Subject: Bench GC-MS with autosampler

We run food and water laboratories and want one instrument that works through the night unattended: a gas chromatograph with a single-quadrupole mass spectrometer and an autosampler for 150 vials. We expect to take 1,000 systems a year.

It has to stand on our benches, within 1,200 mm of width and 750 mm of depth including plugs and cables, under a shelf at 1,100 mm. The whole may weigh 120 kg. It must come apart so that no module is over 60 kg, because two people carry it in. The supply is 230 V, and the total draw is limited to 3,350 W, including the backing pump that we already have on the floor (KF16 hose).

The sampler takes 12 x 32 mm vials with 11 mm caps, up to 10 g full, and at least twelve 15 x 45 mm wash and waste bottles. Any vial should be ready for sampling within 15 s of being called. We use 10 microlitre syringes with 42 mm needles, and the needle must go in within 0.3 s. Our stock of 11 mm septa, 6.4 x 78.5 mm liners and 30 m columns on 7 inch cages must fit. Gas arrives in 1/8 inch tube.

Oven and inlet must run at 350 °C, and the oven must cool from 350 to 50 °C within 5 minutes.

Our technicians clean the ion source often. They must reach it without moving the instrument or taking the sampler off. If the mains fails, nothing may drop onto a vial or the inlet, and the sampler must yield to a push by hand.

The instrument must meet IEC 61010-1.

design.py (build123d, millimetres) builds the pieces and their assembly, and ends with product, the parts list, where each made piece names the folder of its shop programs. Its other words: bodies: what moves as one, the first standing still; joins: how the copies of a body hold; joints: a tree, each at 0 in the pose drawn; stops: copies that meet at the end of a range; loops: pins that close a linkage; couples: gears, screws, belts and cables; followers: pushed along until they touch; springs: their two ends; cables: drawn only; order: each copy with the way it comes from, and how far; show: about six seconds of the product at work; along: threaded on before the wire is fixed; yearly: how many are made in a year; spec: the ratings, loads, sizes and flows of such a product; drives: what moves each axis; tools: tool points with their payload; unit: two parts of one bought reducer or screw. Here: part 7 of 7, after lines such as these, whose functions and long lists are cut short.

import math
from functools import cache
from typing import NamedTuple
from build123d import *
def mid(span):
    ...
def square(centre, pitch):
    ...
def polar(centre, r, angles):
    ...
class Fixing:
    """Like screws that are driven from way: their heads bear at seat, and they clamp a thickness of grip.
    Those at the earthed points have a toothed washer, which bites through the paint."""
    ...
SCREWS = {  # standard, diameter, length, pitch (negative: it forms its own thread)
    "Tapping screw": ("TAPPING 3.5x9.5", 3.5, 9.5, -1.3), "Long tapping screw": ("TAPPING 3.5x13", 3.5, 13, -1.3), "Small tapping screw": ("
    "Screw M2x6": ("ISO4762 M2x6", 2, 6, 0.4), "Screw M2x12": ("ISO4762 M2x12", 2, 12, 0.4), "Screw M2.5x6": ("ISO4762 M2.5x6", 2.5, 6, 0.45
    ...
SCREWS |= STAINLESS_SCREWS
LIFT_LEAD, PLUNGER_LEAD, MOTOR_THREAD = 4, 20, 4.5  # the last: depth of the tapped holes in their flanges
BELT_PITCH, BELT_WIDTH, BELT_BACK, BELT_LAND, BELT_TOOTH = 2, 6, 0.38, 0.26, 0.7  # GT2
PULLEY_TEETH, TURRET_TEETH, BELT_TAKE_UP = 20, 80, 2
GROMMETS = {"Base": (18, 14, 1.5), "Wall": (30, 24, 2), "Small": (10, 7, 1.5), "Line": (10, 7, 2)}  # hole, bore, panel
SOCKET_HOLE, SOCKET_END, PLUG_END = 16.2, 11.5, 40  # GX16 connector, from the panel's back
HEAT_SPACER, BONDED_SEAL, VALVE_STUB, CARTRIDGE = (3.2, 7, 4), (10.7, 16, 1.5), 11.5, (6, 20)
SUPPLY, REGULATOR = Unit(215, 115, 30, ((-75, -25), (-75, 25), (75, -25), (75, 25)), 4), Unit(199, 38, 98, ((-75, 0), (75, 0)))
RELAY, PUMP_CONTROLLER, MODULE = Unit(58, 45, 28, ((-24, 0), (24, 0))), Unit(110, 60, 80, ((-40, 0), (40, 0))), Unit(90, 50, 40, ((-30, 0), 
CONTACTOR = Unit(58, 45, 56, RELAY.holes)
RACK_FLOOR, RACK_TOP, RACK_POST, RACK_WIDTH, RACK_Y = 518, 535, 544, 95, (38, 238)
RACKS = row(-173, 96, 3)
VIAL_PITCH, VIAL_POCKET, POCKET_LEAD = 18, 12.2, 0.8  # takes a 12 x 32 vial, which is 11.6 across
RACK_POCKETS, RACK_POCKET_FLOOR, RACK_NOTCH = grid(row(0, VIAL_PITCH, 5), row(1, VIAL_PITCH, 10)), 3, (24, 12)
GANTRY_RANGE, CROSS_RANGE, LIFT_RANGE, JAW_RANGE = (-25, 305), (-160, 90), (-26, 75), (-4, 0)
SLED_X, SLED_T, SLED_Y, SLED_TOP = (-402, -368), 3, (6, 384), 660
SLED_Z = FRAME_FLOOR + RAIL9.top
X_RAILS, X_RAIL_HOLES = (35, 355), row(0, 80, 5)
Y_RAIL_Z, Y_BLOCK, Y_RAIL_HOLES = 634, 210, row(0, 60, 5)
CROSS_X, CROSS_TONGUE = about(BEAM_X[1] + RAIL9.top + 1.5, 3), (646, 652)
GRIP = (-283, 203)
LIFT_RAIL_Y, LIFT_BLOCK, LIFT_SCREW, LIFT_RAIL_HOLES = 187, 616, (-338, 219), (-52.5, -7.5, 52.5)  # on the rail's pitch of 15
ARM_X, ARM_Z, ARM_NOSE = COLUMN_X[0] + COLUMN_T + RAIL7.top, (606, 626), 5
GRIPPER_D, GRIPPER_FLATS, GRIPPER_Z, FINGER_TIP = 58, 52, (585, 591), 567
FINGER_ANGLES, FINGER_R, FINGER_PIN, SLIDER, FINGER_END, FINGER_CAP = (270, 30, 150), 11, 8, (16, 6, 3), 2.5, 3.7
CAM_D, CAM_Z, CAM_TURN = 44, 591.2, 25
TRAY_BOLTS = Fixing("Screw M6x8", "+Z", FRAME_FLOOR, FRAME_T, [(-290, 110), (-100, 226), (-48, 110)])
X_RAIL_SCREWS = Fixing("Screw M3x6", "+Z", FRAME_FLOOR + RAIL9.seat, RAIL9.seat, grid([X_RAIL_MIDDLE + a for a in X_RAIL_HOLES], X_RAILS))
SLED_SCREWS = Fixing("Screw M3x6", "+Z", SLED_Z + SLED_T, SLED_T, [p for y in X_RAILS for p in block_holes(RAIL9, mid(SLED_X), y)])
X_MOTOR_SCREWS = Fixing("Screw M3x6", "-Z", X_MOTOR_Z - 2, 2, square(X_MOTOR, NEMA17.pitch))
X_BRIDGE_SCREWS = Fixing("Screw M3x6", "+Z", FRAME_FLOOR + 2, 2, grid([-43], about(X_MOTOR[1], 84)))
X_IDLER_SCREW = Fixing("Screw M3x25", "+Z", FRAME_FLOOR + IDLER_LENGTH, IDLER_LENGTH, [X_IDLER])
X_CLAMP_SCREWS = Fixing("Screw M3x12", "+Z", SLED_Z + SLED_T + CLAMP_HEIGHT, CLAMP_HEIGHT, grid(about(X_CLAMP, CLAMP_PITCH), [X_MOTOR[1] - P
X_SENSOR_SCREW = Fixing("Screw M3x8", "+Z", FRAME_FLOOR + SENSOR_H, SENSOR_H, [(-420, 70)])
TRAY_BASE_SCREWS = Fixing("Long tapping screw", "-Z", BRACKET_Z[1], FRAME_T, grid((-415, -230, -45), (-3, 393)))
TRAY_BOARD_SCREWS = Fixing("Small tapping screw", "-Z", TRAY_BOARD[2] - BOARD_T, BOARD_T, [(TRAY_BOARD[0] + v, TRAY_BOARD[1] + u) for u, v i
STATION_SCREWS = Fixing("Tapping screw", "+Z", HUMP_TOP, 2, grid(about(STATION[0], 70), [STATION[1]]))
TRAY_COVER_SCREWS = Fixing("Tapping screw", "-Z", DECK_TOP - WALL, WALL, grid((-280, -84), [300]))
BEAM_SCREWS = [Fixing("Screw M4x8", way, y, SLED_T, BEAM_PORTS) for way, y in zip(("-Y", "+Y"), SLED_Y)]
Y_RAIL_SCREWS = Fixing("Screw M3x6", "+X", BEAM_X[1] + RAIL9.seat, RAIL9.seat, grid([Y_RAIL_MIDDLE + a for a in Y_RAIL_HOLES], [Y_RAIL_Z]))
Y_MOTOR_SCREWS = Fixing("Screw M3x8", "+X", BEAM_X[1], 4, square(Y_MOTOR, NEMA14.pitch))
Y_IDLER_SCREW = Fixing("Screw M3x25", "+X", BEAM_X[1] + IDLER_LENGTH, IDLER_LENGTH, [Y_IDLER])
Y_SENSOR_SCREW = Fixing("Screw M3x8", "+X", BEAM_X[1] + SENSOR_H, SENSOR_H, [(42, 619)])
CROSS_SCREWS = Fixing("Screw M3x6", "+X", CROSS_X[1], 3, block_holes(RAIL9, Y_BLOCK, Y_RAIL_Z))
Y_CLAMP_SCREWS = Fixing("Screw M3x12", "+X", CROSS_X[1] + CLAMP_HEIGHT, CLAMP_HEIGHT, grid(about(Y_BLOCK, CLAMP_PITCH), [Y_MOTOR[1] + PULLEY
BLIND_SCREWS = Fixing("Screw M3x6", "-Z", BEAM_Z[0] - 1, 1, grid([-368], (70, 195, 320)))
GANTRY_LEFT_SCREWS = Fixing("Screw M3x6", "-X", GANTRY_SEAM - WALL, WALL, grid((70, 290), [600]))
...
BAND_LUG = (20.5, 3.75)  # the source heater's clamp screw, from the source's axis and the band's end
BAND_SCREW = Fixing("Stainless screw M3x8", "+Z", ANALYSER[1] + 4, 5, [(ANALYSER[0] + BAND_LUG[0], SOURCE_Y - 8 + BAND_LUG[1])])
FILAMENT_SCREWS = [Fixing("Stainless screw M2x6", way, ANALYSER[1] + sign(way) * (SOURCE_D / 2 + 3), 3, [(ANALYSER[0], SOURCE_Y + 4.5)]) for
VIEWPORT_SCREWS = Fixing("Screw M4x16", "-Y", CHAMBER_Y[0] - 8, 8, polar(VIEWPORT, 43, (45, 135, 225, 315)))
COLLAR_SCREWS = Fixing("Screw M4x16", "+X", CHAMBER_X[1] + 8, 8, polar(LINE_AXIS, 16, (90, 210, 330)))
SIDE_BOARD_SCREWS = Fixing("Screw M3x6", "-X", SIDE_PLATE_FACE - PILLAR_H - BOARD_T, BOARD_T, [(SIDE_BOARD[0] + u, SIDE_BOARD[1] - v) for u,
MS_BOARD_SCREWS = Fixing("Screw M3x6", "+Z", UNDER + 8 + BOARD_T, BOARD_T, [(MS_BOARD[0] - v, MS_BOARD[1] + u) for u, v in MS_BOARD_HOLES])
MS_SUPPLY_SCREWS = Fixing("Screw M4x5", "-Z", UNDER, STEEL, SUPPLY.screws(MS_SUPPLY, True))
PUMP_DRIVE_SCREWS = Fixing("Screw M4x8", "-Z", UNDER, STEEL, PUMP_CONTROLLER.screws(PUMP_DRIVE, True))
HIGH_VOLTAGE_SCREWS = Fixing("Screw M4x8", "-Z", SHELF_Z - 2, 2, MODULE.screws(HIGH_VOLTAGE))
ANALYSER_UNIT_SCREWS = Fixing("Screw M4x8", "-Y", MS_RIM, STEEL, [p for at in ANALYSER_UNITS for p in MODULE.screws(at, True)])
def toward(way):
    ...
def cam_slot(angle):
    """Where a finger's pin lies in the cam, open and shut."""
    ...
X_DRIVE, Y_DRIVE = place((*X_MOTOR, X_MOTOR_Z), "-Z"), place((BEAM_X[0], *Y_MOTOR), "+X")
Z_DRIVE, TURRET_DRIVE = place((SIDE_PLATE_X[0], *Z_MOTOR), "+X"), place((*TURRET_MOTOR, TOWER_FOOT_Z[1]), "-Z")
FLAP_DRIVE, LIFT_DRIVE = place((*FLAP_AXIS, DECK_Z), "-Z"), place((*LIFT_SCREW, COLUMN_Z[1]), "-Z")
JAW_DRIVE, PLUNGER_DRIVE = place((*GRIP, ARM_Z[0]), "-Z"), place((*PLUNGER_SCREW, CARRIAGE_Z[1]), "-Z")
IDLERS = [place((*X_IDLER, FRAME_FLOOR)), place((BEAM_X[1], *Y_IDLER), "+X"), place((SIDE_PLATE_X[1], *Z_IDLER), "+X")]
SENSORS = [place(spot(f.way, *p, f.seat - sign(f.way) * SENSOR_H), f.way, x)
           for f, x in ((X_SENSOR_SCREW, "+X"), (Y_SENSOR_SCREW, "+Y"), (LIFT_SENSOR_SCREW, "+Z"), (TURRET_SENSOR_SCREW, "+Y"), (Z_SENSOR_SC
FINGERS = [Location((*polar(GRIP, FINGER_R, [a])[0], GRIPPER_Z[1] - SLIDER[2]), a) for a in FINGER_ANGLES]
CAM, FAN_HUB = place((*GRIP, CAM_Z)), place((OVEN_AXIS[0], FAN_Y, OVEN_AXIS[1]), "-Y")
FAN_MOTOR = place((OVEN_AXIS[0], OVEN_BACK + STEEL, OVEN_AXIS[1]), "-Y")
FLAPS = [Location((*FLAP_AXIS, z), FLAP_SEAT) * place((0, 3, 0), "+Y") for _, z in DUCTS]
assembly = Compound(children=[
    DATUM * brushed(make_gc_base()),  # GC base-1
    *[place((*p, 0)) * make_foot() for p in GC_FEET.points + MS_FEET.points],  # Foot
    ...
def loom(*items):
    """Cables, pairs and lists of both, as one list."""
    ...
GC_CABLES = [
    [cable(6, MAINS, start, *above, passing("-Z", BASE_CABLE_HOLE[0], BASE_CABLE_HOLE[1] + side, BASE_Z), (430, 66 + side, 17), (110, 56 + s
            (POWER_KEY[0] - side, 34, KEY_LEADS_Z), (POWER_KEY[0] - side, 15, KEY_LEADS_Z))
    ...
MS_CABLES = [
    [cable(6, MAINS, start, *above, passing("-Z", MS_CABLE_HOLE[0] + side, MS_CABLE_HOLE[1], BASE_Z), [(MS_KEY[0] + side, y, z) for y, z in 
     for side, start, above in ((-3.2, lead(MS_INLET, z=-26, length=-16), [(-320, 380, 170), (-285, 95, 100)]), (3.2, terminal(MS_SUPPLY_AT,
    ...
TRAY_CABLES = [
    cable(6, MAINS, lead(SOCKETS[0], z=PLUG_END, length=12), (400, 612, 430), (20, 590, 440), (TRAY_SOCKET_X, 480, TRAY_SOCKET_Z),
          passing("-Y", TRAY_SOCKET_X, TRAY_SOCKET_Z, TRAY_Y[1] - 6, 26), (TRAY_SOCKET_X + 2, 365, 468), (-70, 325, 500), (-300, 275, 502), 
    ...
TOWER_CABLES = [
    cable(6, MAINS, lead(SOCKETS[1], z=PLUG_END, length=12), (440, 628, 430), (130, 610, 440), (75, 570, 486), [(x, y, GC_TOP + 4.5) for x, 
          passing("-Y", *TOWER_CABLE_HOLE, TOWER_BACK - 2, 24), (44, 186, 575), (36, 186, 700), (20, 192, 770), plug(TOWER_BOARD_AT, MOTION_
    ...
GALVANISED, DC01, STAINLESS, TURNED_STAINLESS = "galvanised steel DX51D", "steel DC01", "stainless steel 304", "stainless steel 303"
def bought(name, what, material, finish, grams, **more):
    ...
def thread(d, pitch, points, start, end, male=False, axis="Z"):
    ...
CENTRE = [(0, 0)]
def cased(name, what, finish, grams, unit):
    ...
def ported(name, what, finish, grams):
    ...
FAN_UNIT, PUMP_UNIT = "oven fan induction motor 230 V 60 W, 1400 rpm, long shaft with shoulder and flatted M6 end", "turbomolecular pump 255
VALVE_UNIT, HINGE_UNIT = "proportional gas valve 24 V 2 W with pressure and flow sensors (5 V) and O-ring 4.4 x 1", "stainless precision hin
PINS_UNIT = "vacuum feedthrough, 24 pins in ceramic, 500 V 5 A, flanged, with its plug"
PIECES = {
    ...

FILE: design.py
    **bought("Fan motor rotor", FAN_UNIT, "steel", "ground steel", 750, threads=thread(6, 1, CENTRE, FAN_SHOULDER + FAN_HUB_LENGTH - 0.5, FAN_SHOULDER + STEEL + FAN_HUB_LENGTH + 8, True)),
    **bought("Shaft coupling", "flexible clamp coupling, beam type, bores 5 and 6", "aluminium", "aluminium", 12),
    **bought("Inlet liner", "inlet liner 6.4 x 78.5, deactivated", "glass", "clear", 3),
    **bought("Septum", "septum 11 mm", "silicone", "#b5432e rubber", 0.4), **bought("Gold seal", "inlet base seal, gold plated, grooved", STAINLESS, "gold", 1),
    **{k: v for name, size, grams in (("Liner", "6.1 x 1.5", 0.1), ("Viewport", "65 x 2.5", 2), ("Pump", "91 x 2.5", 3), ("Transfer line", "16 x 2", 0.3), ("Feedthrough", "34 x 2", 0.7), ("Chamber", "280 x 2.6", 9))
       for k, v in bought(f"{name} O-ring", f"O-ring {size} FKM", "rubber FKM", "black rubber", grams).items()},
    **bought("Cartridge heater", "cartridge heater 6 x 20, 24 V 40 W, for 450 C, with Pt100", STAINLESS, "stainless steel", 4),
    **bought("Source heater", "clamping band heater 28 x 7.5, 24 V 40 W, with Pt100", STAINLESS, "stainless steel", 10, threads=thread(3, 0.5, [BAND_LUG], 1, 4, axis="Y")),
    **bought("Lead bush", "steatite lead-through bush 12 x 9, 46 long", "ceramic", "white paint", 8),
    **bought("Column nut", "column nut M6 with graphite ferrule for 0.5 mm capillary, to 450 C", "brass", "brass", 7, threads=thread(6, 1, CENTRE, 0, 8)),
    **bought("Extractor insulator", "alumina cup 22 x 7", "ceramic", "white paint", 4), **bought("Lens insulator", "alumina half shell 22 x 15", "ceramic", "white paint", 5),
    **ported("Proportional valve", VALVE_UNIT, "stainless steel", 55), **bought("Valve O-ring", VALVE_UNIT, "rubber FKM", "black rubber", 0.1),
    **ported("Calibrant valve", "calibrant solenoid valve 24 V 2 W with vial", "stainless steel", 120),
    **ported("Vent valve", "vent valve, knurled", "stainless steel", 50), **ported("Vacuum gauge", "ion gauge with electronics, 24 V 5 W", "grey paint", 170),
    **bought("Gas fitting", "compression fitting for 1.6 mm tube, M5 stub with captive seal", STAINLESS, "brass", 6, threads=thread(5, 0.8, CENTRE, 0, -6, True)),
    **bought("Supply fitting", "compression fitting for 1/8 inch tube, M5 stub with captive seal", STAINLESS, "brass", 6, threads=thread(5, 0.8, CENTRE, 0, -6, True)),
    **bought("Vent trap", "split vent trap, charcoal, M5", "aluminium", "aluminium", 25, threads=thread(5, 0.8, CENTRE, 0, -6, True)),
    **bought("Capillary column", "capillary column 30 m x 0.25 mm on a 7 inch cage", STAINLESS, "#b5732a plastic", 110),
    **bought("Transformer", "mains transformer 230 V to 28 V, 750 VA, with thermal fuse", "laminated steel", "dark grey paint", 9000, threads=thread(6, 1, square((0, 0), 90), 0, 10)),
    **cased("Power supply", "enclosed power supply 24 V 350 W, 14.6 A, 215 x 115 x 30, for 230 V", "aluminium", 780, SUPPLY),
    **cased("DC regulator", "rectifier and regulator 28 V AC to 24 V DC, 350 W, fused", "aluminium", 900, REGULATOR),
    **cased("Oven relay", "solid state relay 230 V 25 A, two channels", "black plastic", 110, RELAY),
    **cased("Oven contactor", "contactor 230 V 16 A, two poles, 3 mm gaps, coil 24 V 3 W", "grey plastic", 210, CONTACTOR),
    **cased("Pump controller", "turbo pump controller 24 V 160 W", "dark grey paint", 800, PUMP_CONTROLLER),
    **cased("High voltage supply", "detector supply 24 V to 3 kV and 10 kV, 5 W", "aluminium", 320, MODULE),
    **cased("RF amplifier", "quadrupole RF and DC amplifier 24 V 30 W, 1 MHz, to 2 kV, with amplitude modulator and level detector", "aluminium", 380, MODULE),
    **cased("Source supply", "ion source supply 24 V 20 W: four lenses to 250 V, two filaments floating at 70 V, emission monitor", "aluminium", 300, MODULE),
    **bought("Mains inlet", "IEC 60320 C20 inlet 250 V 16 A with fuse and filter, snap-in", "PA6", "black plastic", 70),  # fused at 16 A in the GC, at 6.3 A in the MS
    **bought("Ring terminal", "crimp ring terminal M4, 2.5 mm2", "copper", "nickel", 1),
    **{k: v for name, pins in (("Sampler", 4), ("Host", 3))
       for k, v in bought(f"{name} socket", f"GX aviation connector, 16 mm panel socket, {pins} pins, 5 A", "zinc", "nickel", 12, threads=thread(16, 1, CENTRE, 0, SOCKET_END, True)).items()},
    **bought("Socket nut", "panel nut M16 x 1", "brass", "nickel", 1.4, threads=thread(16, 1, CENTRE, 0, 2)),
    **bought("Sampler plug", "GX aviation plug GX16-4 with cable clamp, 5 A", "zinc", "nickel", 24, threads=thread(16, 1, CENTRE, 4.5, SOCKET_END)),
    **{k: v for name, (hole, bore, panel) in GROMMETS.items() for rubber in ["silicone" if name == "Line" else "rubber"]
       for k, v in bought(f"{name} grommet", f"{rubber} grommet {hole} x {bore}, {panel} mm panel", rubber, "black rubber", hole / 10).items()},
    **bought("Cord grip", "strain relief bushing, hole 12, round cord 6, panels to 3", "PA6", "black plastic", 1.6),
    **bought("Cooling fan", "fan 92 x 25, 24 V 3 W", "PBT", "black plastic", 95),
    **bought("Feedthrough", PINS_UNIT, STAINLESS, "stainless steel", 110), **bought("Feedthrough plug", PINS_UNIT, "PBT", "black plastic", 22),
    **{k: v for name, rating, size, pitch, grams in (("Coaxial", "5 kV", COAXIAL, 1.5, 20), ("Dynode", "20 kV", HIGH_TENSION, 2, 80))
       for k, v in (bought(f"{name} feedthrough", f"screened vacuum feedthrough {rating}, one pin in ceramic, with its plug", STAINLESS, "stainless steel", grams, threads=thread(size.thread, pitch, CENTRE, 0, -VALVE_STUB, True))
                    | bought(f"{name} plug", f"screened vacuum feedthrough {rating}, one pin in ceramic, with its plug", "brass", "nickel", grams / 2)).items()},
    **bought("Fixed hinge leaf", HINGE_UNIT, STAINLESS, "stainless steel", 80), **bought("Moving hinge leaf", HINGE_UNIT, STAINLESS, "stainless steel", 52),
    **bought("Quadrupole", "quartz quadrupole, 200 long, gold electrodes", "glass", "gold", 65),
    **bought("Repeller insulator", "alumina shoulder washer, bore 3.1", "ceramic", "white paint", 0.7),
    **bought("Filament", "EI filament on ceramic, 3 V 4 A", "ceramic", "white paint", 2),
    **bought("Source magnet", "magnet pair in a steel yoke", "steel", "nickel", 165),
    **bought("Detector", "electron multiplier with high-energy dynode", STAINLESS, "stainless steel", 150),
    **bought("Viewport glass", "glass disc 70 x 4", "glass", "clear", 38),
    **bought("Turbo pump", PUMP_UNIT, "aluminium", "aluminium", 5200), **bought("Turbo pump rotor", PUMP_UNIT, "aluminium", "aluminium", 600),
    **bought("Transfer line heater", "sleeve heater 24 V 60 W with Pt100, 185 long", "aluminium", "aluminium", 85, threads=thread(3, 0.5, [(0, 28)], 3, 10, axis="Y")),
    **bought("Transfer line insulation", "ceramic fibre sleeve", "ceramic fibre", "#e8e2d0 paint", 14),
}


def c(*items):
    """Names of copies: a name (its first copy), (name, number, ...), or a fixing."""
    names = []
    for item in items:
        names += item.copies if isinstance(item, Fixing) else [f"{item[0]}-{n}" for n in item[1:]] if isinstance(item, tuple) else [f"{item}-1"]
    return names


def put(way, *items, travel=700, **more):
    return [{"put": c(*items), "from": list(toward(way)), "travel": travel, **more}]


def lead_in(path, *items):
    return [{"put": c(*items), "path": path}]


def fasten(*fixings):
    return [step for f in fixings for step in put(f.way, f, travel=math.ceil(SCREWS[f.screw][2]) + 2)]


def bond(*fixings):
    """Toothed washers first, then the screws."""
    first = lambda f: 1 + sum(len(other.earthed) for other in EARTHED[:EARTHED.index(f)])
    return [step for f in fixings for step in put(f.way, ("Bonding washer", *range(first(f), first(f) + len(f.earthed))), travel=5) + fasten(f)]


def aside(name, way, *steps, travel=700):
    """A group that is built beside the product and then put on."""
    move = {"from": list(toward(way)), "travel": travel} if isinstance(way, str) else {"path": way}
    return [{"group": name, "steps": sum(steps, [])}, {"put": [f"@{name}"], **move}]


def wound(belt):
    return [{"put": c(belt), "in_place": "wound"}]


def joint(name, kind, on, at, way, travel=None, moves=None, **more):
    return {"name": name, "type": kind, "on": on, "moves": moves or name, "at": list(at.position if isinstance(at, Location) else at),
            "axis": list(toward(way) if isinstance(way, str) else way), **({"range": list(travel)} if travel else {}), **more}


def stops(name, travel, low, high):
    return [{"joint": name, "at": at, "between": c(*pair)} for at, pair in zip(travel, (low, high)) if pair]


def joins(kind, host, *items):
    return [[copy, c(host)[0], kind] for copy in c(*items)]

SOURCE_STEPS = aside(
    "ion source", "-Y", put("+Y", "Source body"),
    aside("extractor", "+Y", put("+Y", "Extractor insulator"), put("+Y", "Extractor lens")),
    aside("lenses", "+Y", put("+X", "Lens insulator"), put("-X", "Focus lens", "Entrance lens"), put("-X", ("Lens insulator", 2))),
    put("-X", ("Stainless set screw", 2), travel=8), put("+X", "Interface socket"),
    aside("repeller", "-Y", put("+Y", "Source heater block"), put("+Y", "Repeller insulator"), put("-Y", ("Repeller insulator", 2)), put("+Y", "Repeller"), put("-Y", "Repeller nut")),
    fasten(SOURCE_SCREWS), put("-Y", "Source heater"), fasten(BAND_SCREW), put("+Z", "Filament"), put("-Z", ("Filament", 2)), fasten(*FILAMENT_SCREWS))
MS_STEPS = aside(
    "spectrometer", "-X", put("+Z", "MS base"), put("-Z", ("Foot", 5, 6, 7, 8), ("Standoff", *range(7, 13))), fasten(MS_FEET),
    put("-Y", ("Base grommet", 4)), put("-Y", "MS plinth"), fasten(MS_PLINTH_SCREWS, MS_RECESS_SCREW), put("-Y", "MS power switch", "Power lamp"), put("+Z", "MS main board", ("Base grommet", 3)), fasten(MS_BOARD_SCREWS),
    aside("vacuum frame", "+Z", put("+Z", "MS bulkhead"), put("+Y", "MS shelf"), put("+Y", "Cooling fan", "RF amplifier", "Source supply"), fasten(MS_FAN_SCREWS, ANALYSER_UNIT_SCREWS),
          put("+Y", ("Cooling fan nut", 1, 2, 3, 4), travel=12), put("-Y", "MS lower front", "MS upper front", "MS grille"), fasten(*MS_FRONT_SCREWS.values()),
          aside("window", "-Y", put("-Y", "MS window"), put("+Y", ("Window magnet", 1, 2))),
          aside("chamber", [[0, 14, 1], [0, 0, 400]], put("+Z", "Vacuum chamber"), put("-X", "Chamber O-ring"),
                aside("analyser", "-X", put("+X", "Analyser plate"), aside("feedthrough", "-X", put("-X", "Feedthrough", "Feedthrough plug"), put("+X", "Feedthrough O-ring")), fasten(FEEDTHROUGH_SCREWS),
                      put("-X", ("Bonded seal", 7, 8, 9, 10), "Dynode seal"), put("-X", ("Coaxial feedthrough", 1, 2, 3, 4), ("Coaxial plug", 1, 2, 3, 4)), put("-X", "Dynode feedthrough", "Dynode plug"),
                      put("-X", ("Pillar", *range(4, 10))), put("+X", "Source magnet", ("Ceramic spacer", 1, 2, 3, 4)), fasten(MAGNET_SCREWS),
                      aside("mass filter", "+X", put("+Y", "Analyser mount"), put("+Y", "Quadrupole"), put("+Y", "Radiator"), put("+Y", ("Analyser mount", 2)), fasten(*RADIATOR_SCREWS),
                            put("+Z", ("Cartridge heater", 3)), put("+X", "Stainless set screw", travel=8), put("-Y", "Mount insulator"), put("+Y", ("Mount insulator", 2)),
                            SOURCE_STEPS, put("+Y", "Detector"), put("+X", ("Long set screw", 1, 2), travel=15)),
                      put("+X", ("Disc spring", 1, 2)), fasten(*MOUNT_SCREWS), put("-X", "Side board"), fasten(SIDE_BOARD_SCREWS)),
                fasten(COVER_PLATE_SCREWS), put("-X", "Fixed hinge leaf", "Moving hinge leaf"), fasten(*LEAF_SCREWS),
                aside("viewport", "-Y", put("+Y", "Viewport frame"), put("+Y", "Viewport glass"), put("+Y", "Viewport O-ring")), fasten(VIEWPORT_SCREWS),
                aside("line core", "+X", put("+X", "Transfer line collar"), put("+X", "Transfer line well"), put("+X", "Transfer line tube"), put("-X", "Transfer line O-ring")), fasten(COLLAR_SCREWS),
                put("+X", "Transfer line heater"), put("+Z", ("Stainless set screw", 3), travel=8), put("+X", "Transfer line insulation"), put("+X", "Transfer line jacket"), put("-Z", "Line grommet", travel=8), put("+X", "Transfer line cap"), put("+X", "Column nut"),
                put("+Z", ("Bonded seal", 4, 5, 6)), put("+Z", "Calibrant valve", "Vent valve", "Vacuum gauge")),
          fasten(CHAMBER_SCREWS), aside("pump", "-Z", put("+Z", "Turbo pump", "Turbo pump rotor"), put("+Z", "Pump O-ring")), fasten(PUMP_SCREWS),
          put("+Z", "High voltage supply"), fasten(HIGH_VOLTAGE_SCREWS)),
    fasten(MS_FRONT_FOOT), put("-X", "Power supply"), put("+X", "Pump controller"), fasten(MS_SUPPLY_SCREWS, PUMP_DRIVE_SCREWS),
    aside("MS rear", "+Y", put("+Y", "MS rear panel"), put("+Y", ("Earth stud", 2)), put("-Y", ("Ring terminal", 2), ("Host socket", 2)), put("-Y", ("Earth washer", 2)), put("-Y", ("Earth nut", 2)), put("+Y", ("Socket nut", 4))),
    put("+Y", ("Mains inlet", 2)), bond(MS_REAR_FOOT), fasten(SHELF_SCREWS),
    put("-X", "MS left cover"), put("+X", "Analyser cover"), bond(MS_LEFT_SCREWS, MS_RIGHT_SCREWS), put("+X", ("Cord grip", 3)))
GC_STEPS = sum([
    put("+Z", "GC base"), put("-Z", ("Foot", 1, 2, 3, 4)), fasten(GC_FEET), put("-Y", ("Base grommet", 2)), put("-Y", "GC plinth"), fasten(PLINTH_SCREWS), put("-Y", "GC power switch"), put("+Z", "Base grommet"),
    aside("oven", "+Z", put("+Y", "Oven front"),
          aside("liner", "+Y", put("+Y", "Oven mouth"), put("+Y", "Liner floor"), put("+Y", "Liner roof"), put("+Y", "Liner back"), put("-Y", ("Shroud post", 1, 2, 3, 4))),
          put("+Y", ("Shoulder screw", 3, 4, 5, 6), travel=8), put("+Y", "Oven insulation"), put("-Y", "Door seal", "Oven door switch"),
          aside("fan drive", "+Y", put("+Y", "Oven back"), put("+Y", "Fan motor", "Fan motor rotor"), fasten(FAN_MOTOR_SCREWS)), put("+Y", "Lead bush"),
          aside("fan", [[0, -30, 0], [0, 0, -40], [0, -400, 0]], put("-Y", "Fan wheel"), put("-Y", "Fan hub")), put("-Y", "Fan nut"),
          aside("heater", "-Y", put("+Y", "Shroud"), put("-Y", "Column hanger", "Intake hood"), put("+Y", "Oven heater"), fasten(HEATER_SCREWS)), fasten(SHROUD_SCREWS),
          put("+Y", "Oven sensor"), fasten(OVEN_SENSOR_SCREWS), lead_in([[0, 0, 10], [0, -300, 0]], "Capillary column"),
          aside("intake", "+Y", put("+Y", "Intake duct"), put("+Y", "Duct flange")),
          aside("exhaust", "+Y", put("+Y", "Exhaust duct"), put("+Y", ("Duct flange", 2)), put("-Y", "Duct insulation")),
          put("+Z", "Flap shaft"), put("+Y", ("Flap", 1, 2)), [{"put": c(("Flap screw", 1, 2, 3, 4)), "from": list(FLAPS[0].z_axis.direction), "travel": 8}], put("+Z", "Shaft coupling")),
    fasten(OVEN_FRONT_FOOT, OVEN_BACK_FOOT), put("+Z", "Transformer", "DC regulator"), fasten(TRANSFORMER_SCREWS, GC_SUPPLY_SCREWS),
    aside("mid wall", "+Z", put("+X", "Mid wall"), put("-X", ("Standoff", *range(1, 7))), put("+X", ("Wall grommet", 1, 2), ("Small grommet", 1, 2)),
          put("+X", "GC main board", "Oven relay", "Oven contactor"), fasten(GC_BOARD_SCREWS, RELAY_SCREWS, CONTACTOR_SCREWS)), fasten(MID_WALL_SCREWS),
    aside("fascia", "-Y", put("+Y", "Fascia frame"), put("-Y", "Fascia"), fasten(FASCIA_SCREWS), put("-Y", "Touchscreen", "Status light")), fasten(COLUMN_FOOT),
    aside("oven door", [[0, 0, 4], [0, -400, 0]], put("-Y", "Door frame"), put("-Y", "Door insulation"), put("+Y", "Door liner"), put("+Y", ("Liner screw", 1, 2, 3, 4), travel=25),
          aside("latch", "-Y", put("-Y", "Door latch"), put("-Z", "Latch pawl"), fasten(PAWL_SCREWS)),
          put("+Y", ("Shoulder screw", 1, 2), travel=8), put("-Y", ("Latch nut", 1, 2)), put("-Y", "Door plate"), put("-Y", "Latch button"), fasten(BUTTON_SCREWS), put("-Y", "Door skin"), fasten(DOOR_SCREWS),
          aside("lower hinge", "-Z", put("+Z", "Hinge block"), put("+Z", "Hinge pin", "Stop pin"), put("+Z", "Hinge washer")),
          aside("upper hinge", "+Z", put("+Z", ("Hinge block", 2)), put("-Z", ("Hinge pin", 2), ("Stop pin", 2)))),
    aside("deck", "+Z", put("+Z", "Oven deck"), put("-Z", ("Clinch nut", 1, 2, 3, 4, 5), "Post nut"), put("+Z", ("Stepper 17", 3), ("Stepper 17 rotor", 3)), put("+Z", "Gas manifold"),
          fasten(FLAP_MOTOR_SCREWS, MANIFOLD_SCREWS), put("+Z", ("Bonded seal", 1, 2, 3)), put("+Z", ("Proportional valve", 1, 2, 3), ("Valve O-ring", 1, 2, 3)),
          put("-Y", ("Gas fitting", 1, 2), "Vent trap"), put("+Y", ("Gas fitting", 3, 4), "Supply fitting")),
    fasten(DECK_SCREWS, *HINGE_SCREWS), put("+Z", "Inlet insulation"), put("+Z", ("Inlet spacer", 1, 2, 3)),
    aside("inlet", "+Z", put("+Z", "Inlet body"), put("-Z", "Inlet flange"),
          aside("inlet heater", "-Z", put("+Z", "Inlet heater block"), put("+Z", ("Cartridge heater", 1, 2)), put("-Y", "Short set screw", travel=5), put("+Y", ("Short set screw", 2), travel=5)),
          aside("inlet base", "-Z", put("+Z", "Reducing nut"), put("+Z", "Gold seal"), put("-Z", ("Column nut", 2))),
          put("+Z", "Inlet liner"), put("+Z", "Liner O-ring"), put("+Z", "Inlet insert"), put("+Z", "Insert nut"), put("+Z", "Septum"), put("+Z", "Septum nut")),
    fasten(INLET_SCREWS), put("+Z", "Inlet top insulation"),
    aside("GC rear", "+Y", put("+Y", "GC rear panel"), put("+Y", "Earth stud", ("Small grommet", 3)), put("-Y", "Ring terminal", ("Sampler socket", 1, 2), "Host socket", ("Vent union", 1, 2)),
          put("-Y", "Earth washer"), put("-Y", "Earth nut"), put("+Y", ("Socket nut", 1, 2, 3), ("Union nut", 1, 2))),
    put("+Y", "Mains inlet", ("Duct guard", 1, 2)), fasten(GC_REAR_FOOT, DUCT_SCREWS),
    put("-X", "GC left panel"), put("+X", "GC right panel"), bond(GC_LEFT_SCREWS, GC_RIGHT_SCREWS),
    put("+Z", "Gas module cover", "Top cover", "Inlet cover"), fasten(GAS_COVER_SCREWS)], [])
TRAY_STEPS = aside(
    "tray", "+Z", put("+Z", "Tray frame"), put("+Z", ("Gantry rail", 1, 2), ("Gantry block", 1, 2)), put("+Z", ("Buffer", 1, 2), "Home sensor"), put("+Z", "Idler", "Idler sleeve"),
    fasten(X_RAIL_SCREWS, X_SENSOR_SCREW, X_IDLER_SCREW), put("+Z", "Gantry sled"), fasten(SLED_SCREWS), put("+Z", ("Cable clip", 1, 2)),
    aside("gantry drive", "+Z", put("+Z", "Motor bridge"), put("+Z", "Stepper 17", "Stepper 17 rotor"), fasten(X_MOTOR_SCREWS), put("-Z", "Pulley"), put("-X", "Set screw", travel=8)),
    wound("Gantry belt"), put("+Z", "Belt clamp"), fasten(X_CLAMP_SCREWS, X_BRIDGE_SCREWS),
    aside("tray housing", "+Z", put("+Z", "Tray base"), put("-Z", "Motion board"), put("+Z", "Vial sensor"), put("+Z", "Tray cover", "Station cover"), fasten(TRAY_BOARD_SCREWS, TRAY_COVER_SCREWS, STATION_SCREWS)),
    fasten(TRAY_BASE_SCREWS), put("+Y", "Cord grip"), put("-Y", "Park key", ("Button", 1, 2), ("Status lamp", 1, 2, 3)),
    aside("beam", "+Z", put("+X", "Beam"), put("+X", "Cross rail", "Cross block"), put("+X", ("Buffer", 3, 4), ("Home sensor", 2)), put("+X", ("Idler", 2), ("Idler sleeve", 2)),
          put("-X", "Stepper 14", "Stepper 14 rotor"), fasten(Y_RAIL_SCREWS, Y_SENSOR_SCREW, Y_IDLER_SCREW), put("+X", ("Pulley", 2)), put("+Z", ("Set screw", 2), travel=6),
          put("+X", "Cross carriage"), fasten(CROSS_SCREWS), put("+X", ("Cable clip", 3, 4)), wound("Cross belt"), put("+X", ("Belt clamp", 2)), fasten(Y_CLAMP_SCREWS, Y_MOTOR_SCREWS),
          put("+X", "Beam blind"), fasten(BLIND_SCREWS)),
    fasten(*BEAM_SCREWS), put("-X", "Gantry left cover"), lead_in([[40, 0, 0], [0, 0, 400]], "Gantry right cover"), fasten(GANTRY_LEFT_SCREWS, GANTRY_RIGHT_SCREWS),
    aside("lift", "+X", put("+X", "Lift column"), put("+X", "Lift rail", "Lift block"), put("+X", ("Home sensor", 3)), fasten(LIFT_RAIL_SCREWS, LIFT_SENSOR_SCREW),
          put("+Z", ("Buffer", 5), travel=10), put("-Z", ("Buffer", 6), travel=10), aside("arm", "+X", put("+Z", "Lift arm"), put("+Z", "Lift nut"), fasten(LIFT_NUT_SCREWS)), fasten(ARM_SCREWS),
          put("+Z", "Lift motor", "Lift lead screw"), fasten(LIFT_MOTOR_SCREWS), put("+X", ("Cable clip", 5, 6))),
    fasten(COLUMN_SCREWS), put("+X", "Carriage cover"), fasten(CARRIAGE_COVER_SCREWS), put("+Z", "Mast cover"), fasten(MAST_SCREW),
    aside("gripper", "+X", put("+Z", "Gripper bracket"), put("+Z", "Gripper motor", "Gripper motor shaft"), fasten(JAW_MOTOR_SCREWS), put("-Z", "Gripper cam"), put("+X", ("Set screw", 6), travel=8),
          aside("fingers", "-Z", put("+Z", "Gripper body"), put("+Z", ("Finger", 1, 2, 3), ("Pillar", 1, 2, 3)), put("-Z", ("Finger cap", 1, 2, 3))), fasten(PILLAR_SCREWS), travel=100),
    fasten(GRIPPER_SCREWS), put("-Y", "Gripper hood", travel=120), fasten(HOOD_SCREWS))
TOWER_STEPS = aside(
    "injector", "+Z", put("+Z", "Tower foot"),
    aside("turret bearing", "+Z", put("+Z", "Bearing housing"), put("-Z", "Bearing inner ring", "Bearing outer ring")), fasten(HOUSING_SCREWS),
    aside("spindle", "+Z", put("+Z", "Turret spindle"), put("+Z", "Drive pin"), put("-Z", ("Bearing inner ring", 2), ("Bearing outer ring", 2))),  # pressed home against an anvil under the lower inner ring
    put("+Z", ("Stepper 14", 2), ("Stepper 14 rotor", 2)), put("-Z", ("Home sensor", 4)),
    fasten(TURRET_MOTOR_SCREWS, TURRET_SENSOR_SCREW), put("-Z", ("Pulley", 4), "Turret pulley"), put("-X", ("Set screw", 4, 5), travel=8), wound("Turret belt"),
    aside("spine", "+Z", put("+Y", "Spine"), put("-Y", "Syringe rail", "Syringe block"), put("-Y", ("Buffer", 7, 8), ("Home sensor", 5), "Door catch", "Spring balancer"),
          fasten(Z_RAIL_SCREWS, Z_SENSOR_SCREW, DOOR_CATCH_SCREWS, BALANCER_SCREW),
          aside("carriage", "-Y", put("-Y", "Syringe carriage"), put("-Y", "Plunger rail", "Plunger block"), put("-Y", ("Buffer", 9)), fasten(PLUNGER_RAIL_SCREWS),
                put("+Z", "Plunger motor", "Plunger lead screw"), fasten(PLUNGER_MOTOR_SCREWS),
                aside("slide", "-Z", put("+Z", "Plunger slide"), put("+Z", "Plunger nut"), fasten(PLUNGER_NUT_SCREWS)), fasten(SLIDE_SCREWS),
                aside("needle guide", "-Y", put("+Z", "Barrel guide"), put("+Z", ("Foot rod", 1, 2)), put("-Y", ("E-clip", 1, 2), travel=6), put("-Z", ("Foot spring", 1, 2)), put("-Z", "Needle foot")),
                aside("holder", "-Y", put("+Z", "Flange holder"), put("+Z", "Flange keeper"), fasten(KEEPER_SCREWS)), fasten(GUIDE_SCREWS, HOLDER_SCREWS),
                put("-X", ("Cable clip", 8)), put("+Y", "Balancer eye"), fasten(BALANCER_EYE_SCREW)),
          fasten(CARRIAGE_SCREWS),
          aside("side plate", "-X", put("+X", "Tower side plate"), put("+X", ("Long standoff", 1, 2, 3, 4)), put("-X", ("Stepper 17", 2), ("Stepper 17 rotor", 2)), put("+X", ("Idler", 3), ("Idler sleeve", 3)),
                fasten(Z_IDLER_SCREW), put("+X", ("Pulley", 3), ("Cable clip", 7)), put("-Y", ("Set screw", 3), travel=8), wound("Syringe belt"), fasten(Z_MOTOR_SCREWS),
                put("-X", ("Motion board", 2)), fasten(TOWER_BOARD_SCREWS)),
          fasten(SIDE_PLATE_SCREWS), lead_in([[-8, 0, 0], [0, -200, 0]], ("Belt clamp", 3)), fasten(Z_CLAMP_SCREWS), put("-Y", "Syringe", "Syringe plunger"), put("+X", ("Thumbscrew", 1, 2)),
          put("+Y", "Tower rear shell"), put("+Y", ("Cord grip", 2)), fasten(TOWER_REAR_SCREWS), put("-Y", "Tower front shell"), fasten(TOWER_FRONT_SCREWS), put("-Y", ("Button", 3, 4), ("Status lamp", 4, 5, 6)),
          put("+Z", "Door spacer", travel=10), aside("syringe door", "-Y", put("-Y", "Syringe door"), put("+Y", "Door strike")), put("-Z", "Dowel", travel=20), put("+Z", "Pivot screw")),
    fasten(SPINE_SCREWS))
INLET_COOLING_STEPS = sum([put("+Z", "Inlet shield"), aside("inlet fan", "+Z", put("+Y", "Inlet fan wall"), put("+Y", "Inlet fan"), fasten(INLET_FAN_SCREWS)), fasten(SHIELD_SCREWS, FAN_WALL_SCREWS)], [])
TURRET_STEPS = sum([aside("turret", [[0, 0, TURRET_LIFT], [0, -300, 0]], put("+Z", "Turret"), put("-Z", "Turret dish"), fasten(TURRET_SCREWS)), put("-Y", "Turret cap"), put("+Z", "Turret screw")], [])

JAWS = [f"jaw {n}" for n in (1, 2, 3)]
SYRINGE_DOOR_OPEN, GRIP_AJAR = 91, 8.7  # ajar, the fingers stand midway between neighbouring vials
HAND_OVER_AT, VIAL_GRIP = polar(TURRET, POCKET_R, [HAND_OVER])[0], 32 - 7  # here the fingers pass between the turret's vials; their tips' height over a vial's foot
product = {
    "name": "GC-MS with autosampler robot",
    "yearly": 1000,
    "pieces": PIECES,
    "bodies": {
        "frame": c("GC base"),
        "gantry": c("Gantry sled", ("Gantry block", 1, 2), SLED_SCREWS, "Belt clamp", X_CLAMP_SCREWS, "Beam", *BEAM_SCREWS, "Beam blind", BLIND_SCREWS, "Cross rail", Y_RAIL_SCREWS, ("Buffer", 3, 4),
                    "Stepper 14", Y_MOTOR_SCREWS, ("Idler sleeve", 2), Y_IDLER_SCREW, ("Home sensor", 2), Y_SENSOR_SCREW, "Cross belt",
                    "Gantry left cover", "Gantry right cover", GANTRY_LEFT_SCREWS, GANTRY_RIGHT_SCREWS, ("Cable clip", 2, 3)),
        "cross": c("Cross carriage", "Cross block", CROSS_SCREWS, ("Belt clamp", 2), Y_CLAMP_SCREWS, "Lift column", COLUMN_SCREWS, "Lift rail", LIFT_RAIL_SCREWS, ("Buffer", 5, 6),
                   ("Home sensor", 3), LIFT_SENSOR_SCREW, "Lift motor", LIFT_MOTOR_SCREWS, "Carriage cover", CARRIAGE_COVER_SCREWS, "Mast cover", MAST_SCREW, ("Cable clip", 4, 5)),
        "lift": c("Lift arm", "Lift block", ARM_SCREWS, "Lift nut", LIFT_NUT_SCREWS, "Gripper bracket", GRIPPER_SCREWS, "Gripper motor", JAW_MOTOR_SCREWS, "Gripper body", ("Pillar", 1, 2, 3), PILLAR_SCREWS,
                  "Gripper hood", HOOD_SCREWS, ("Cable clip", 6)),
        "grip": c("Gripper cam", "Gripper motor shaft", ("Set screw", 6)),
        **{jaw: c(("Finger", n), ("Finger cap", n)) for n, jaw in enumerate(JAWS, 1)},
        "gantry rotor": c("Stepper 17 rotor", "Pulley", "Set screw"), "gantry idler": c("Idler"),
        "cross rotor": c("Stepper 14 rotor", ("Pulley", 2), ("Set screw", 2)), "cross idler": c(("Idler", 2)),
        "lift screw": c("Lift lead screw"),
        "turret": c("Turret", "Turret dish", TURRET_SCREWS, "Turret cap", "Turret screw", "Turret spindle", "Drive pin", ("Bearing inner ring", 1, 2), "Turret pulley", ("Set screw", 5)),
        "turret rotor": c(("Stepper 14 rotor", 2), ("Pulley", 4), ("Set screw", 4)),
        "syringe": c("Syringe carriage", "Syringe block", CARRIAGE_SCREWS, ("Belt clamp", 3), Z_CLAMP_SCREWS, "Barrel guide", GUIDE_SCREWS, "Flange holder", HOLDER_SCREWS, "Flange keeper", KEEPER_SCREWS,
                     "Syringe", "Thumbscrew", "Plunger rail", PLUNGER_RAIL_SCREWS, ("Buffer", 9), "Plunger motor", PLUNGER_MOTOR_SCREWS, ("Cable clip", 8), "Balancer eye", BALANCER_EYE_SCREW),
        "syringe rotor": c(("Stepper 17 rotor", 2), ("Pulley", 3), ("Set screw", 3)), "syringe idler": c(("Idler", 3)),
        "plunger": c("Plunger slide", "Plunger block", SLIDE_SCREWS, "Plunger nut", PLUNGER_NUT_SCREWS, "Syringe plunger", ("Thumbscrew", 2)),
        "plunger screw": c("Plunger lead screw"),
        "needle foot": c("Needle foot", ("Foot rod", 1, 2), ("E-clip", 1, 2), ("Foot spring", 1, 2)),
        "syringe door": c("Syringe door", "Door strike"),
        "oven door": c("Door frame", "Door plate", "Door skin", "Door insulation", "Door liner", ("Liner screw", 1, 2, 3, 4), DOOR_SCREWS),
        "latch": c("Door latch", "Latch button", BUTTON_SCREWS, "Latch pawl", PAWL_SCREWS, ("Shoulder screw", 1, 2), ("Latch nut", 1, 2)),
        "oven fan": c("Fan wheel", "Fan hub", "Fan nut", "Fan motor rotor"),
        "flaps": c("Flap shaft", ("Flap", 1, 2), ("Flap screw", 1, 2, 3, 4), "Shaft coupling", ("Stepper 17 rotor", 3)),
        "pump rotor": c("Turbo pump rotor")},
    "joins": [
        *joins("weld", "Oven mouth", "Liner roof", "Liner floor"), *joins("weld", "Liner back", "Liner roof", "Liner floor", ("Shroud post", 1, 2, 3, 4)),
        *joins("weld", "Intake duct", "Duct flange"), *joins("weld", "Exhaust duct", ("Duct flange", 2)), *joins("weld", "Door frame", "Door plate"), *joins("weld", "Inlet body", "Inlet flange"),
        *joins("weld", "Shroud", "Column hanger", "Intake hood"), *joins("weld", "Fan wheel", "Fan hub"), *joins("weld", "MS bulkhead", "MS shelf"), *joins("weld", "Transfer line well", "Transfer line collar", "Transfer line tube"),
        *joins("glue", "Oven mouth", "Door seal"), *joins("glue", "Door frame", "Door insulation"), *joins("glue", "Oven back", "Lead bush"),  # with furnace cement
        *joins("glue", "Fascia", "Touchscreen", "Status light"), *joins("glue", "Tray base", "Vial sensor"), *joins("glue", "Syringe door", "Door strike"),
        *joins("glue", "MS window", ("Window magnet", 1, 2)), *joins("magnet", "MS bulkhead", ("Window magnet", 1, 2)),
        *[[f"Cable clip-{n}", f"{host}-1", "glue"] for n, host in enumerate(("Tray frame", "Gantry sled", "Beam", "Cross carriage", "Lift column", "Lift arm", "Tower side plate", "Plunger motor"), 1)],
        *joins("clamp", "Shaft coupling", "Flap shaft", ("Stepper 17 rotor", 3)), *joins("clamp", "Source heater block", "Source heater"),  # the coupling's own screws aren't drawn
        # nuts, standoffs and studs are clinched into their sheets, and the finger caps stretched on
        *joins("press", "Oven deck", ("Clinch nut", 1, 2, 3, 4, 5), "Post nut"), *joins("press", "Mid wall", ("Standoff", *range(1, 7))), *joins("press", "MS base", ("Standoff", *range(7, 13))),
        *joins("press", "Tower side plate", ("Long standoff", 1, 2, 3, 4), "Dowel"), *joins("press", "Turret spindle", "Drive pin", ("Bearing inner ring", 1, 2)),
        *joins("press", "Bearing housing", "Bearing outer ring"), *[[f"{pin}-{n}", f"Hinge block-{n}", "press"] for pin in ("Hinge pin", "Stop pin") for n in (1, 2)],
        *joins("press", "Needle foot", ("Foot rod", 1, 2)), *[[f"Finger cap-{n}", f"Finger-{n}", "press"] for n in (1, 2, 3)],
        *joins("press", "GC rear panel", "Earth stud"), *joins("press", "MS rear panel", ("Earth stud", 2)), *joins("press", "Transfer line jacket", "Transfer line collar", "Transfer line cap"),
        *joins("snap", "GC plinth", "GC power switch"), *joins("snap", "MS plinth", "MS power switch", "Power lamp"), *joins("snap", "Oven front", "Oven door switch"),
        *joins("snap", "Tray base", "Park key", ("Button", 1, 2), ("Status lamp", 1, 2, 3)), *joins("snap", "Tower front shell", ("Button", 3, 4), ("Status lamp", 4, 5, 6)),
        *joins("snap", "GC rear panel", "Mains inlet"), *joins("snap", "MS rear panel", ("Mains inlet", 2)),
        *[[f"Cord grip-{n}", f"{panel}-1", "snap"] for n, panel in enumerate(("Tray frame", "Tower rear shell", "Analyser cover"), 1)],
        *joins("rests", "Tray base", ("Rack", 1, 2, 3)), *[[f"Rack label-{n}", f"Rack-{n}", "rests"] for n in (1, 2, 3)],
        *joins("rests", "Oven deck", "Top cover"), *joins("rests", "Inlet insulation", "Inlet top insulation"), *joins("rests", "Column hanger", "Capillary column")],

    "joints": [
        joint("gantry", "slide", "frame", (mid(SLED_X), X_RAILS[0], SLED_Z), "+X", GANTRY_RANGE, after={"cross": CROSS_RANGE[0]}),
        joint("cross", "slide", "gantry", (CROSS_X[0], Y_BLOCK, Y_RAIL_Z), "+Y", CROSS_RANGE),
        joint("lift", "slide", "cross", (ARM_X, LIFT_RAIL_Y, LIFT_BLOCK), "+Z", LIFT_RANGE),
        joint("grip", "hinge", "lift", CAM, "-Z", (0, CAM_TURN)),
        *[joint(jaw, "slide", "lift", at, (*polar((0, 0), 1, [a])[0], 0), JAW_RANGE) for jaw, at, a in zip(JAWS, FINGERS, FINGER_ANGLES)],
        joint("turret", "hinge", "frame", (*TURRET, TURRET_BEARINGS[1]), "+Z"),
        joint("syringe", "slide", "frame", (NEEDLE[0], CARRIAGE_Y, Z_BLOCK), "+Z", SYRINGE_RANGE),
        joint("plunger", "slide", "syringe", (NEEDLE[0], SLIDE_BACK, PLUNGER_BLOCK), "+Z", PLUNGER_RANGE),
        joint("needle foot", "slide", "syringe", (*FOOT_RODS[0], mid(GUIDE_Z)), "+Z", FOOT_RANGE),
        joint("gantry rotor", "hinge", "frame", X_DRIVE, "+Z"), joint("gantry idler", "hinge", "frame", IDLERS[0], "+Z"),
        joint("cross rotor", "hinge", "gantry", Y_DRIVE, "+X"), joint("cross idler", "hinge", "gantry", IDLERS[1], "+X"),
        joint("syringe rotor", "hinge", "frame", Z_DRIVE, "+X"), joint("syringe idler", "hinge", "frame", IDLERS[2], "+X"),
        joint("turret rotor", "hinge", "frame", TURRET_DRIVE, "+Z"),
        joint("lift screw", "hinge", "cross", LIFT_DRIVE, "+Z"), joint("plunger screw", "hinge", "syringe", PLUNGER_DRIVE, "+Z"),
        joint("syringe door", "hinge", "frame", (*DOOR_PIVOT, SYRINGE_DOOR_Z[0]), "-Z", (0, SYRINGE_DOOR_OPEN), holds_by="hand"),  # it swings freely, but the magnet holds it shut
        joint("oven door", "hinge", "frame", (*DOOR_HINGE, DOOR_Z[0]), "-Z", (0, DOOR_OPEN), after={"latch": LATCH_LIFT}, holds_by="hand"),
        joint("latch", "slide", "oven door", (LATCH_X, DOOR_BACK, LATCH_GUIDES[0][1]), "+Z", (0, LATCH_LIFT), holds_by="hand"),
        joint("oven fan", "hinge", "frame", FAN_MOTOR, "+Y"),
        joint("flaps", "hinge", "frame", FLAP_DRIVE, "+Z", (0, FLAP_OPEN)),
        joint("pump rotor", "hinge", "frame", (*PUMP, SHELF_Z), "+Z")],  # the pump's own motor turns it at 1,000 turns a second, and isn't among the drives
    "stops": [
        *stops("gantry", GANTRY_RANGE, ("Gantry block", "Buffer"), ("Gantry block", ("Buffer", 2))),
        *stops("cross", CROSS_RANGE, ("Cross block", ("Buffer", 3)), ("Cross block", ("Buffer", 4))),
        *stops("lift", LIFT_RANGE, ("Lift arm", ("Buffer", 5)), ("Lift arm", ("Buffer", 6))),
        *stops("syringe", SYRINGE_RANGE, ("Syringe block", ("Buffer", 7)), ("Syringe block", ("Buffer", 8))),
        *stops("plunger", PLUNGER_RANGE, ("Syringe plunger", "Syringe"), ("Plunger block", ("Buffer", 9))),
        *stops("needle foot", FOOT_RANGE, ("E-clip", "Barrel guide"), ("Needle foot", "Syringe")),
        *[s for n, jaw in enumerate(JAWS, 1) for s in stops(jaw, JAW_RANGE, *[(("Finger", n), "Gripper body")] * 2)],
        *stops("latch", (0, LATCH_LIFT), *[("Shoulder screw", "Door frame")] * 2),
        *stops("flaps", (0, FLAP_OPEN), (("Flap", 2), "Exhaust duct"), None),
        *stops("oven door", (0, DOOR_OPEN), ("Door frame", "Door seal"), ("Door frame", "Stop pin")),
        *stops("syringe door", (0, SYRINGE_DOOR_OPEN), ("Door strike", "Door catch"), ("Syringe door", "Tower side plate"))],
    "loops": [{"type": "slot", "between": ["grip", jaw], "at": list(CAM.position + Vector(*a, 1.5)), "axis": [0, 0, 1], "along": list((Vector(b) - Vector(a)).normalized())}
              for jaw, (a, b) in zip(JAWS, map(cam_slot, FINGER_ANGLES))],
    "couples": [
        {"follows": "gantry rotor", "drive": "gantry", "ratio": 360 / (PULLEY_TEETH * BELT_PITCH), "between": c("Pulley", "Belt clamp"), "belt": "Gantry belt-1"},
        {"follows": "gantry idler", "drive": "gantry rotor", "between": c("Idler", "Pulley"), "belt": "Gantry belt-1"},
        {"follows": "cross rotor", "drive": "cross", "ratio": -360 / (PULLEY_TEETH * BELT_PITCH), "between": c(("Pulley", 2), ("Belt clamp", 2)), "belt": "Cross belt-1"},
        {"follows": "cross idler", "drive": "cross rotor", "between": c(("Idler", 2), ("Pulley", 2)), "belt": "Cross belt-1"},
        {"follows": "syringe rotor", "drive": "syringe", "ratio": -360 / (PULLEY_TEETH * BELT_PITCH), "between": c(("Pulley", 3), ("Belt clamp", 3)), "belt": "Syringe belt-1"},
        {"follows": "syringe idler", "drive": "syringe rotor", "between": c(("Idler", 3), ("Pulley", 3)), "belt": "Syringe belt-1"},
        {"follows": "turret rotor", "drive": "turret", "between": c(("Pulley", 4), "Turret pulley"), "belt": "Turret belt-1"},
        {"follows": "lift screw", "drive": "lift", "ratio": -360 / LIFT_LEAD, "between": c("Lift lead screw", "Lift nut"), "unit": True},
        {"follows": "plunger screw", "drive": "plunger", "ratio": -360 / PLUNGER_LEAD, "between": c("Plunger lead screw", "Plunger nut"), "unit": True}],
    "followers": [{"joint": "needle foot", "between": c("Needle foot", "Septum nut", "Turret"), "toward": -1}],
    "springs": [{"copy": f"Foot spring-{n}", "from": ["needle foot", [*p, FOOT_Z[1]]], "to": ["syringe", [*p, SPRING_SEAT]]} for n, p in enumerate(FOOT_RODS, 1)],
    "drives": [
        {"joint": "gantry", "by": c("Stepper 17", "Stepper 17 rotor"), "rated": 20, "peak": 26, "speed": 200},
        {"joint": "cross", "by": c("Stepper 14", "Stepper 14 rotor"), "rated": 10, "peak": 18, "speed": 200},
        {"joint": "lift", "by": c("Lift motor", "Lift lead screw"), "rated": 12, "peak": 30, "speed": 100},
        {"joint": "grip", "by": c("Gripper motor", "Gripper motor shaft"), "rated": 0.1, "peak": 0.25, "speed": 90},
        {"joint": "turret", "by": c(("Stepper 14", 2), ("Stepper 14 rotor", 2)), "rated": 0.22, "peak": 0.45, "speed": 180},
        {"joint": "syringe", "by": c(("Stepper 17", 2), ("Stepper 17 rotor", 2)), "rated": 20, "peak": 30, "speed": 1000},
        {"joint": "plunger", "by": c("Plunger motor", "Plunger lead screw"), "rated": 10, "peak": 24, "speed": 600},
        {"joint": "flaps", "by": c(("Stepper 17", 3), ("Stepper 17 rotor", 3)), "rated": 0.12, "peak": 0.26, "speed": 90},
        {"joint": "oven fan", "by": c("Fan motor", "Fan motor rotor"), "rated": 0.2, "peak": 0.35, "speed": 8400}],
    "tools": [{"on": "Gripper body-1", "at": [*GRIP, GRIPPER_Z[0]], "payload_kg": 0.01}],
    # GC, 230 V 16 A: inlet and fuse > power switch > transformer (28 V) > DC regulator (24 V 14 A), and the two-pole oven contactor > the two channels of the oven relay (heater 7 A, fan motor 0.4 A).
    #   Main board, 24 V 9.6 A, with 5 V and 3.3 V rails: switches for the inlet's two cartridges (3.3 A), three valves (0.1 A each), the relay and the contactor's coil (0.13 A);
    #   the inlet fan (0.06 A), which runs whenever the GC is on; a driver for the flap motor (1.3 A), which finds zero on the flaps' seats at a low current;
    #   inputs for the oven's and the inlet's Pt100, and for the pressure and flow at each valve, by which it regulates head pressure, split and purge;
    #   the touchscreen and status light; 24 V and RS-485 to each sampler.
    #   The door switch lies in the supply of the contactor's coil and of the relay's inputs, behind the cut-out relay: an open door, a hot zone or the controller parts both poles of the mains.
    # MS, 230 V 6 A: inlet and fuse > power switch > supply (24 V 14.6 A) > pump controller (6.5 A at run-up, before the heaters are on), RF amplifier (1.3 A) and source supply (0.8 A).
    #   Main board, 24 V 8 A: switches for the transfer line heater (2.5 A), fan, calibrant valve, pump start and detector supply; the gauge's input; 24 V to the side board.
    #   Side board, 24 V 5 A: two heaters (1.7 A each); the detector's logarithmic amplifier (10 pA to 10 uA); 16-bit set values for the mass and the rods' DC, and the loop that
    #   holds the RF amplifier's detected level at the first; the lenses' set values, and the filaments' choppers, which hold the emission that the source supply reports.
    #   The dynode's 10 kV, the multiplier's 3 kV, its signal and each RF phase have a screened feedthrough of their own; the 24 pins carry 250 V at most.
    # Tray, 24 V 3 A from the GC: motion board with four 2.5 A drivers: gantry (1.3 A), cross (1 A), lift (0.7 A), gripper (0.4 A) with its encoder; three home sensors, vial sensor, park key, lamps.
    # Injector, 24 V 3 A from the GC: the same board: syringe (1.3 A), turret (1 A), plunger (0.7 A) with its encoder; two home sensors, the door's reed switch, buttons, lamps.
    #   Plunger and jaws find their zero at a low current, where their encoders stop counting.
    # The two host sockets take the cables of the computer, which is left out.
    # Each 24 V heater is fed through a cut-out relay, which a comparator opens without the controller: oven at 450 C, inlet at 420, transfer line and source at 370, quadrupole at 220, or with an open Pt100.
    # There is no stop button: the park key and the open syringe door disable the drivers.
    # No axis has a brake: without power the lift stays on its motor's detent, and the spring balancer carries the syringe carriage.
    # For service the MS window is pulled off to reach the vent valve, and the analyser lid to reach the gauge; with the left cover and its four screws off, the side plate swings out on its hinge. Here it is screwed shut
    "cables": loom(GC_CABLES, MS_CABLES, TRAY_CABLES, TOWER_CABLES),
    # Set screws, and the samplers' screws that clamp metal to metal, go in with medium thread lock; those at plastics, in the oven and in the vacuum go in dry.
    # The column nuts are fitted through the oven door, once the column is in; here they come on the inlet and the transfer line
    "order": sum([GC_STEPS, MS_STEPS, put("+Z", ("Bracket spacer", 1, 2, 3, 4, 5), "Post spacer"),
                  put("+Z", "Tray bracket"), fasten(BRACKET_SCREWS), put("+Z", "Mounting post", "Steady post"), INLET_COOLING_STEPS, TRAY_STEPS, fasten(TRAY_BOLTS),
                  put("+Z", "Bracket cover"), fasten(BRACKET_COVER_SCREWS), TOWER_STEPS, put("+Y", "Post thumbscrew"), TURRET_STEPS, put("+Y", ("Sampler plug", 1, 2)),
                  lead_in([[0, 0, LID_LIP + 1], [0, 600, 0]], "Analyser lid"), bond(LID_SCREWS),
                  lead_in([[0, 0, 7], [0, -300, 0]], ("Rack", 2, 3)), lead_in([[0, 0, 7], [0, -300, 0]], "Rack"), put("+Z", ("Rack label", 1, 2, 3))], []),
    "show": [{"move": move, "seconds": seconds} for seconds, move in (
        (0.6, {"gantry": RACKS[1] - GRIP[0], "cross": mid(RACK_Y) + 1 - VIAL_PITCH / 2 - GRIP[1], "lift": 20, "grip": GRIP_AJAR}),
        (0.4, {"lift": RACK_FLOOR + RACK_POCKET_FLOOR + VIAL_GRIP - FINGER_TIP}), (0.3, {"grip": 19}), (0.4, {"lift": 30}),  # takes a vial
        (0.9, {"gantry": HAND_OVER_AT[0] - GRIP[0], "cross": HAND_OVER_AT[1] - GRIP[1], "turret": HAND_OVER - 180}),
        (0.3, {"lift": SAMPLE_FLOOR + VIAL_GRIP - FINGER_TIP}), (0.2, {"grip": GRIP_AJAR}), (0.3, {"lift": 30}),  # sets it in the turret
        (0.7, {"gantry": 150, "turret": NEEDLE_ANGLE - 180}), (0.3, {"syringe": SAMPLE_FLOOR + 6 - NEEDLE_TIP}), (0.4, {"plunger": 40}), (0.2, {"syringe": 0}),  # draws the sample
        (0.7, {"turret": 0, "gantry": 20}), (0.3, {"syringe": SYRINGE_RANGE[0]}), (0.2, {"plunger": 0}), (0.4, {"syringe": 0, "gantry": 0, "cross": 0, "lift": 0, "grip": 0}))],  # injects it
    # GC 50, MS 41, tray 6.8 and injector 3.9 kg; 2,250 W for the GC and 1,100 for the MS with its backing pump
    "spec": {"grams": 102000, "volts": 230, "watts": 3350, "hot": {"Oven heater-1": 600, "Cartridge heater-1": 400, "Cartridge heater-2": 400, "Cartridge heater-3": 200,
                                                                      "Source heater-1": 350, "Transfer line heater-1": 350}},
}
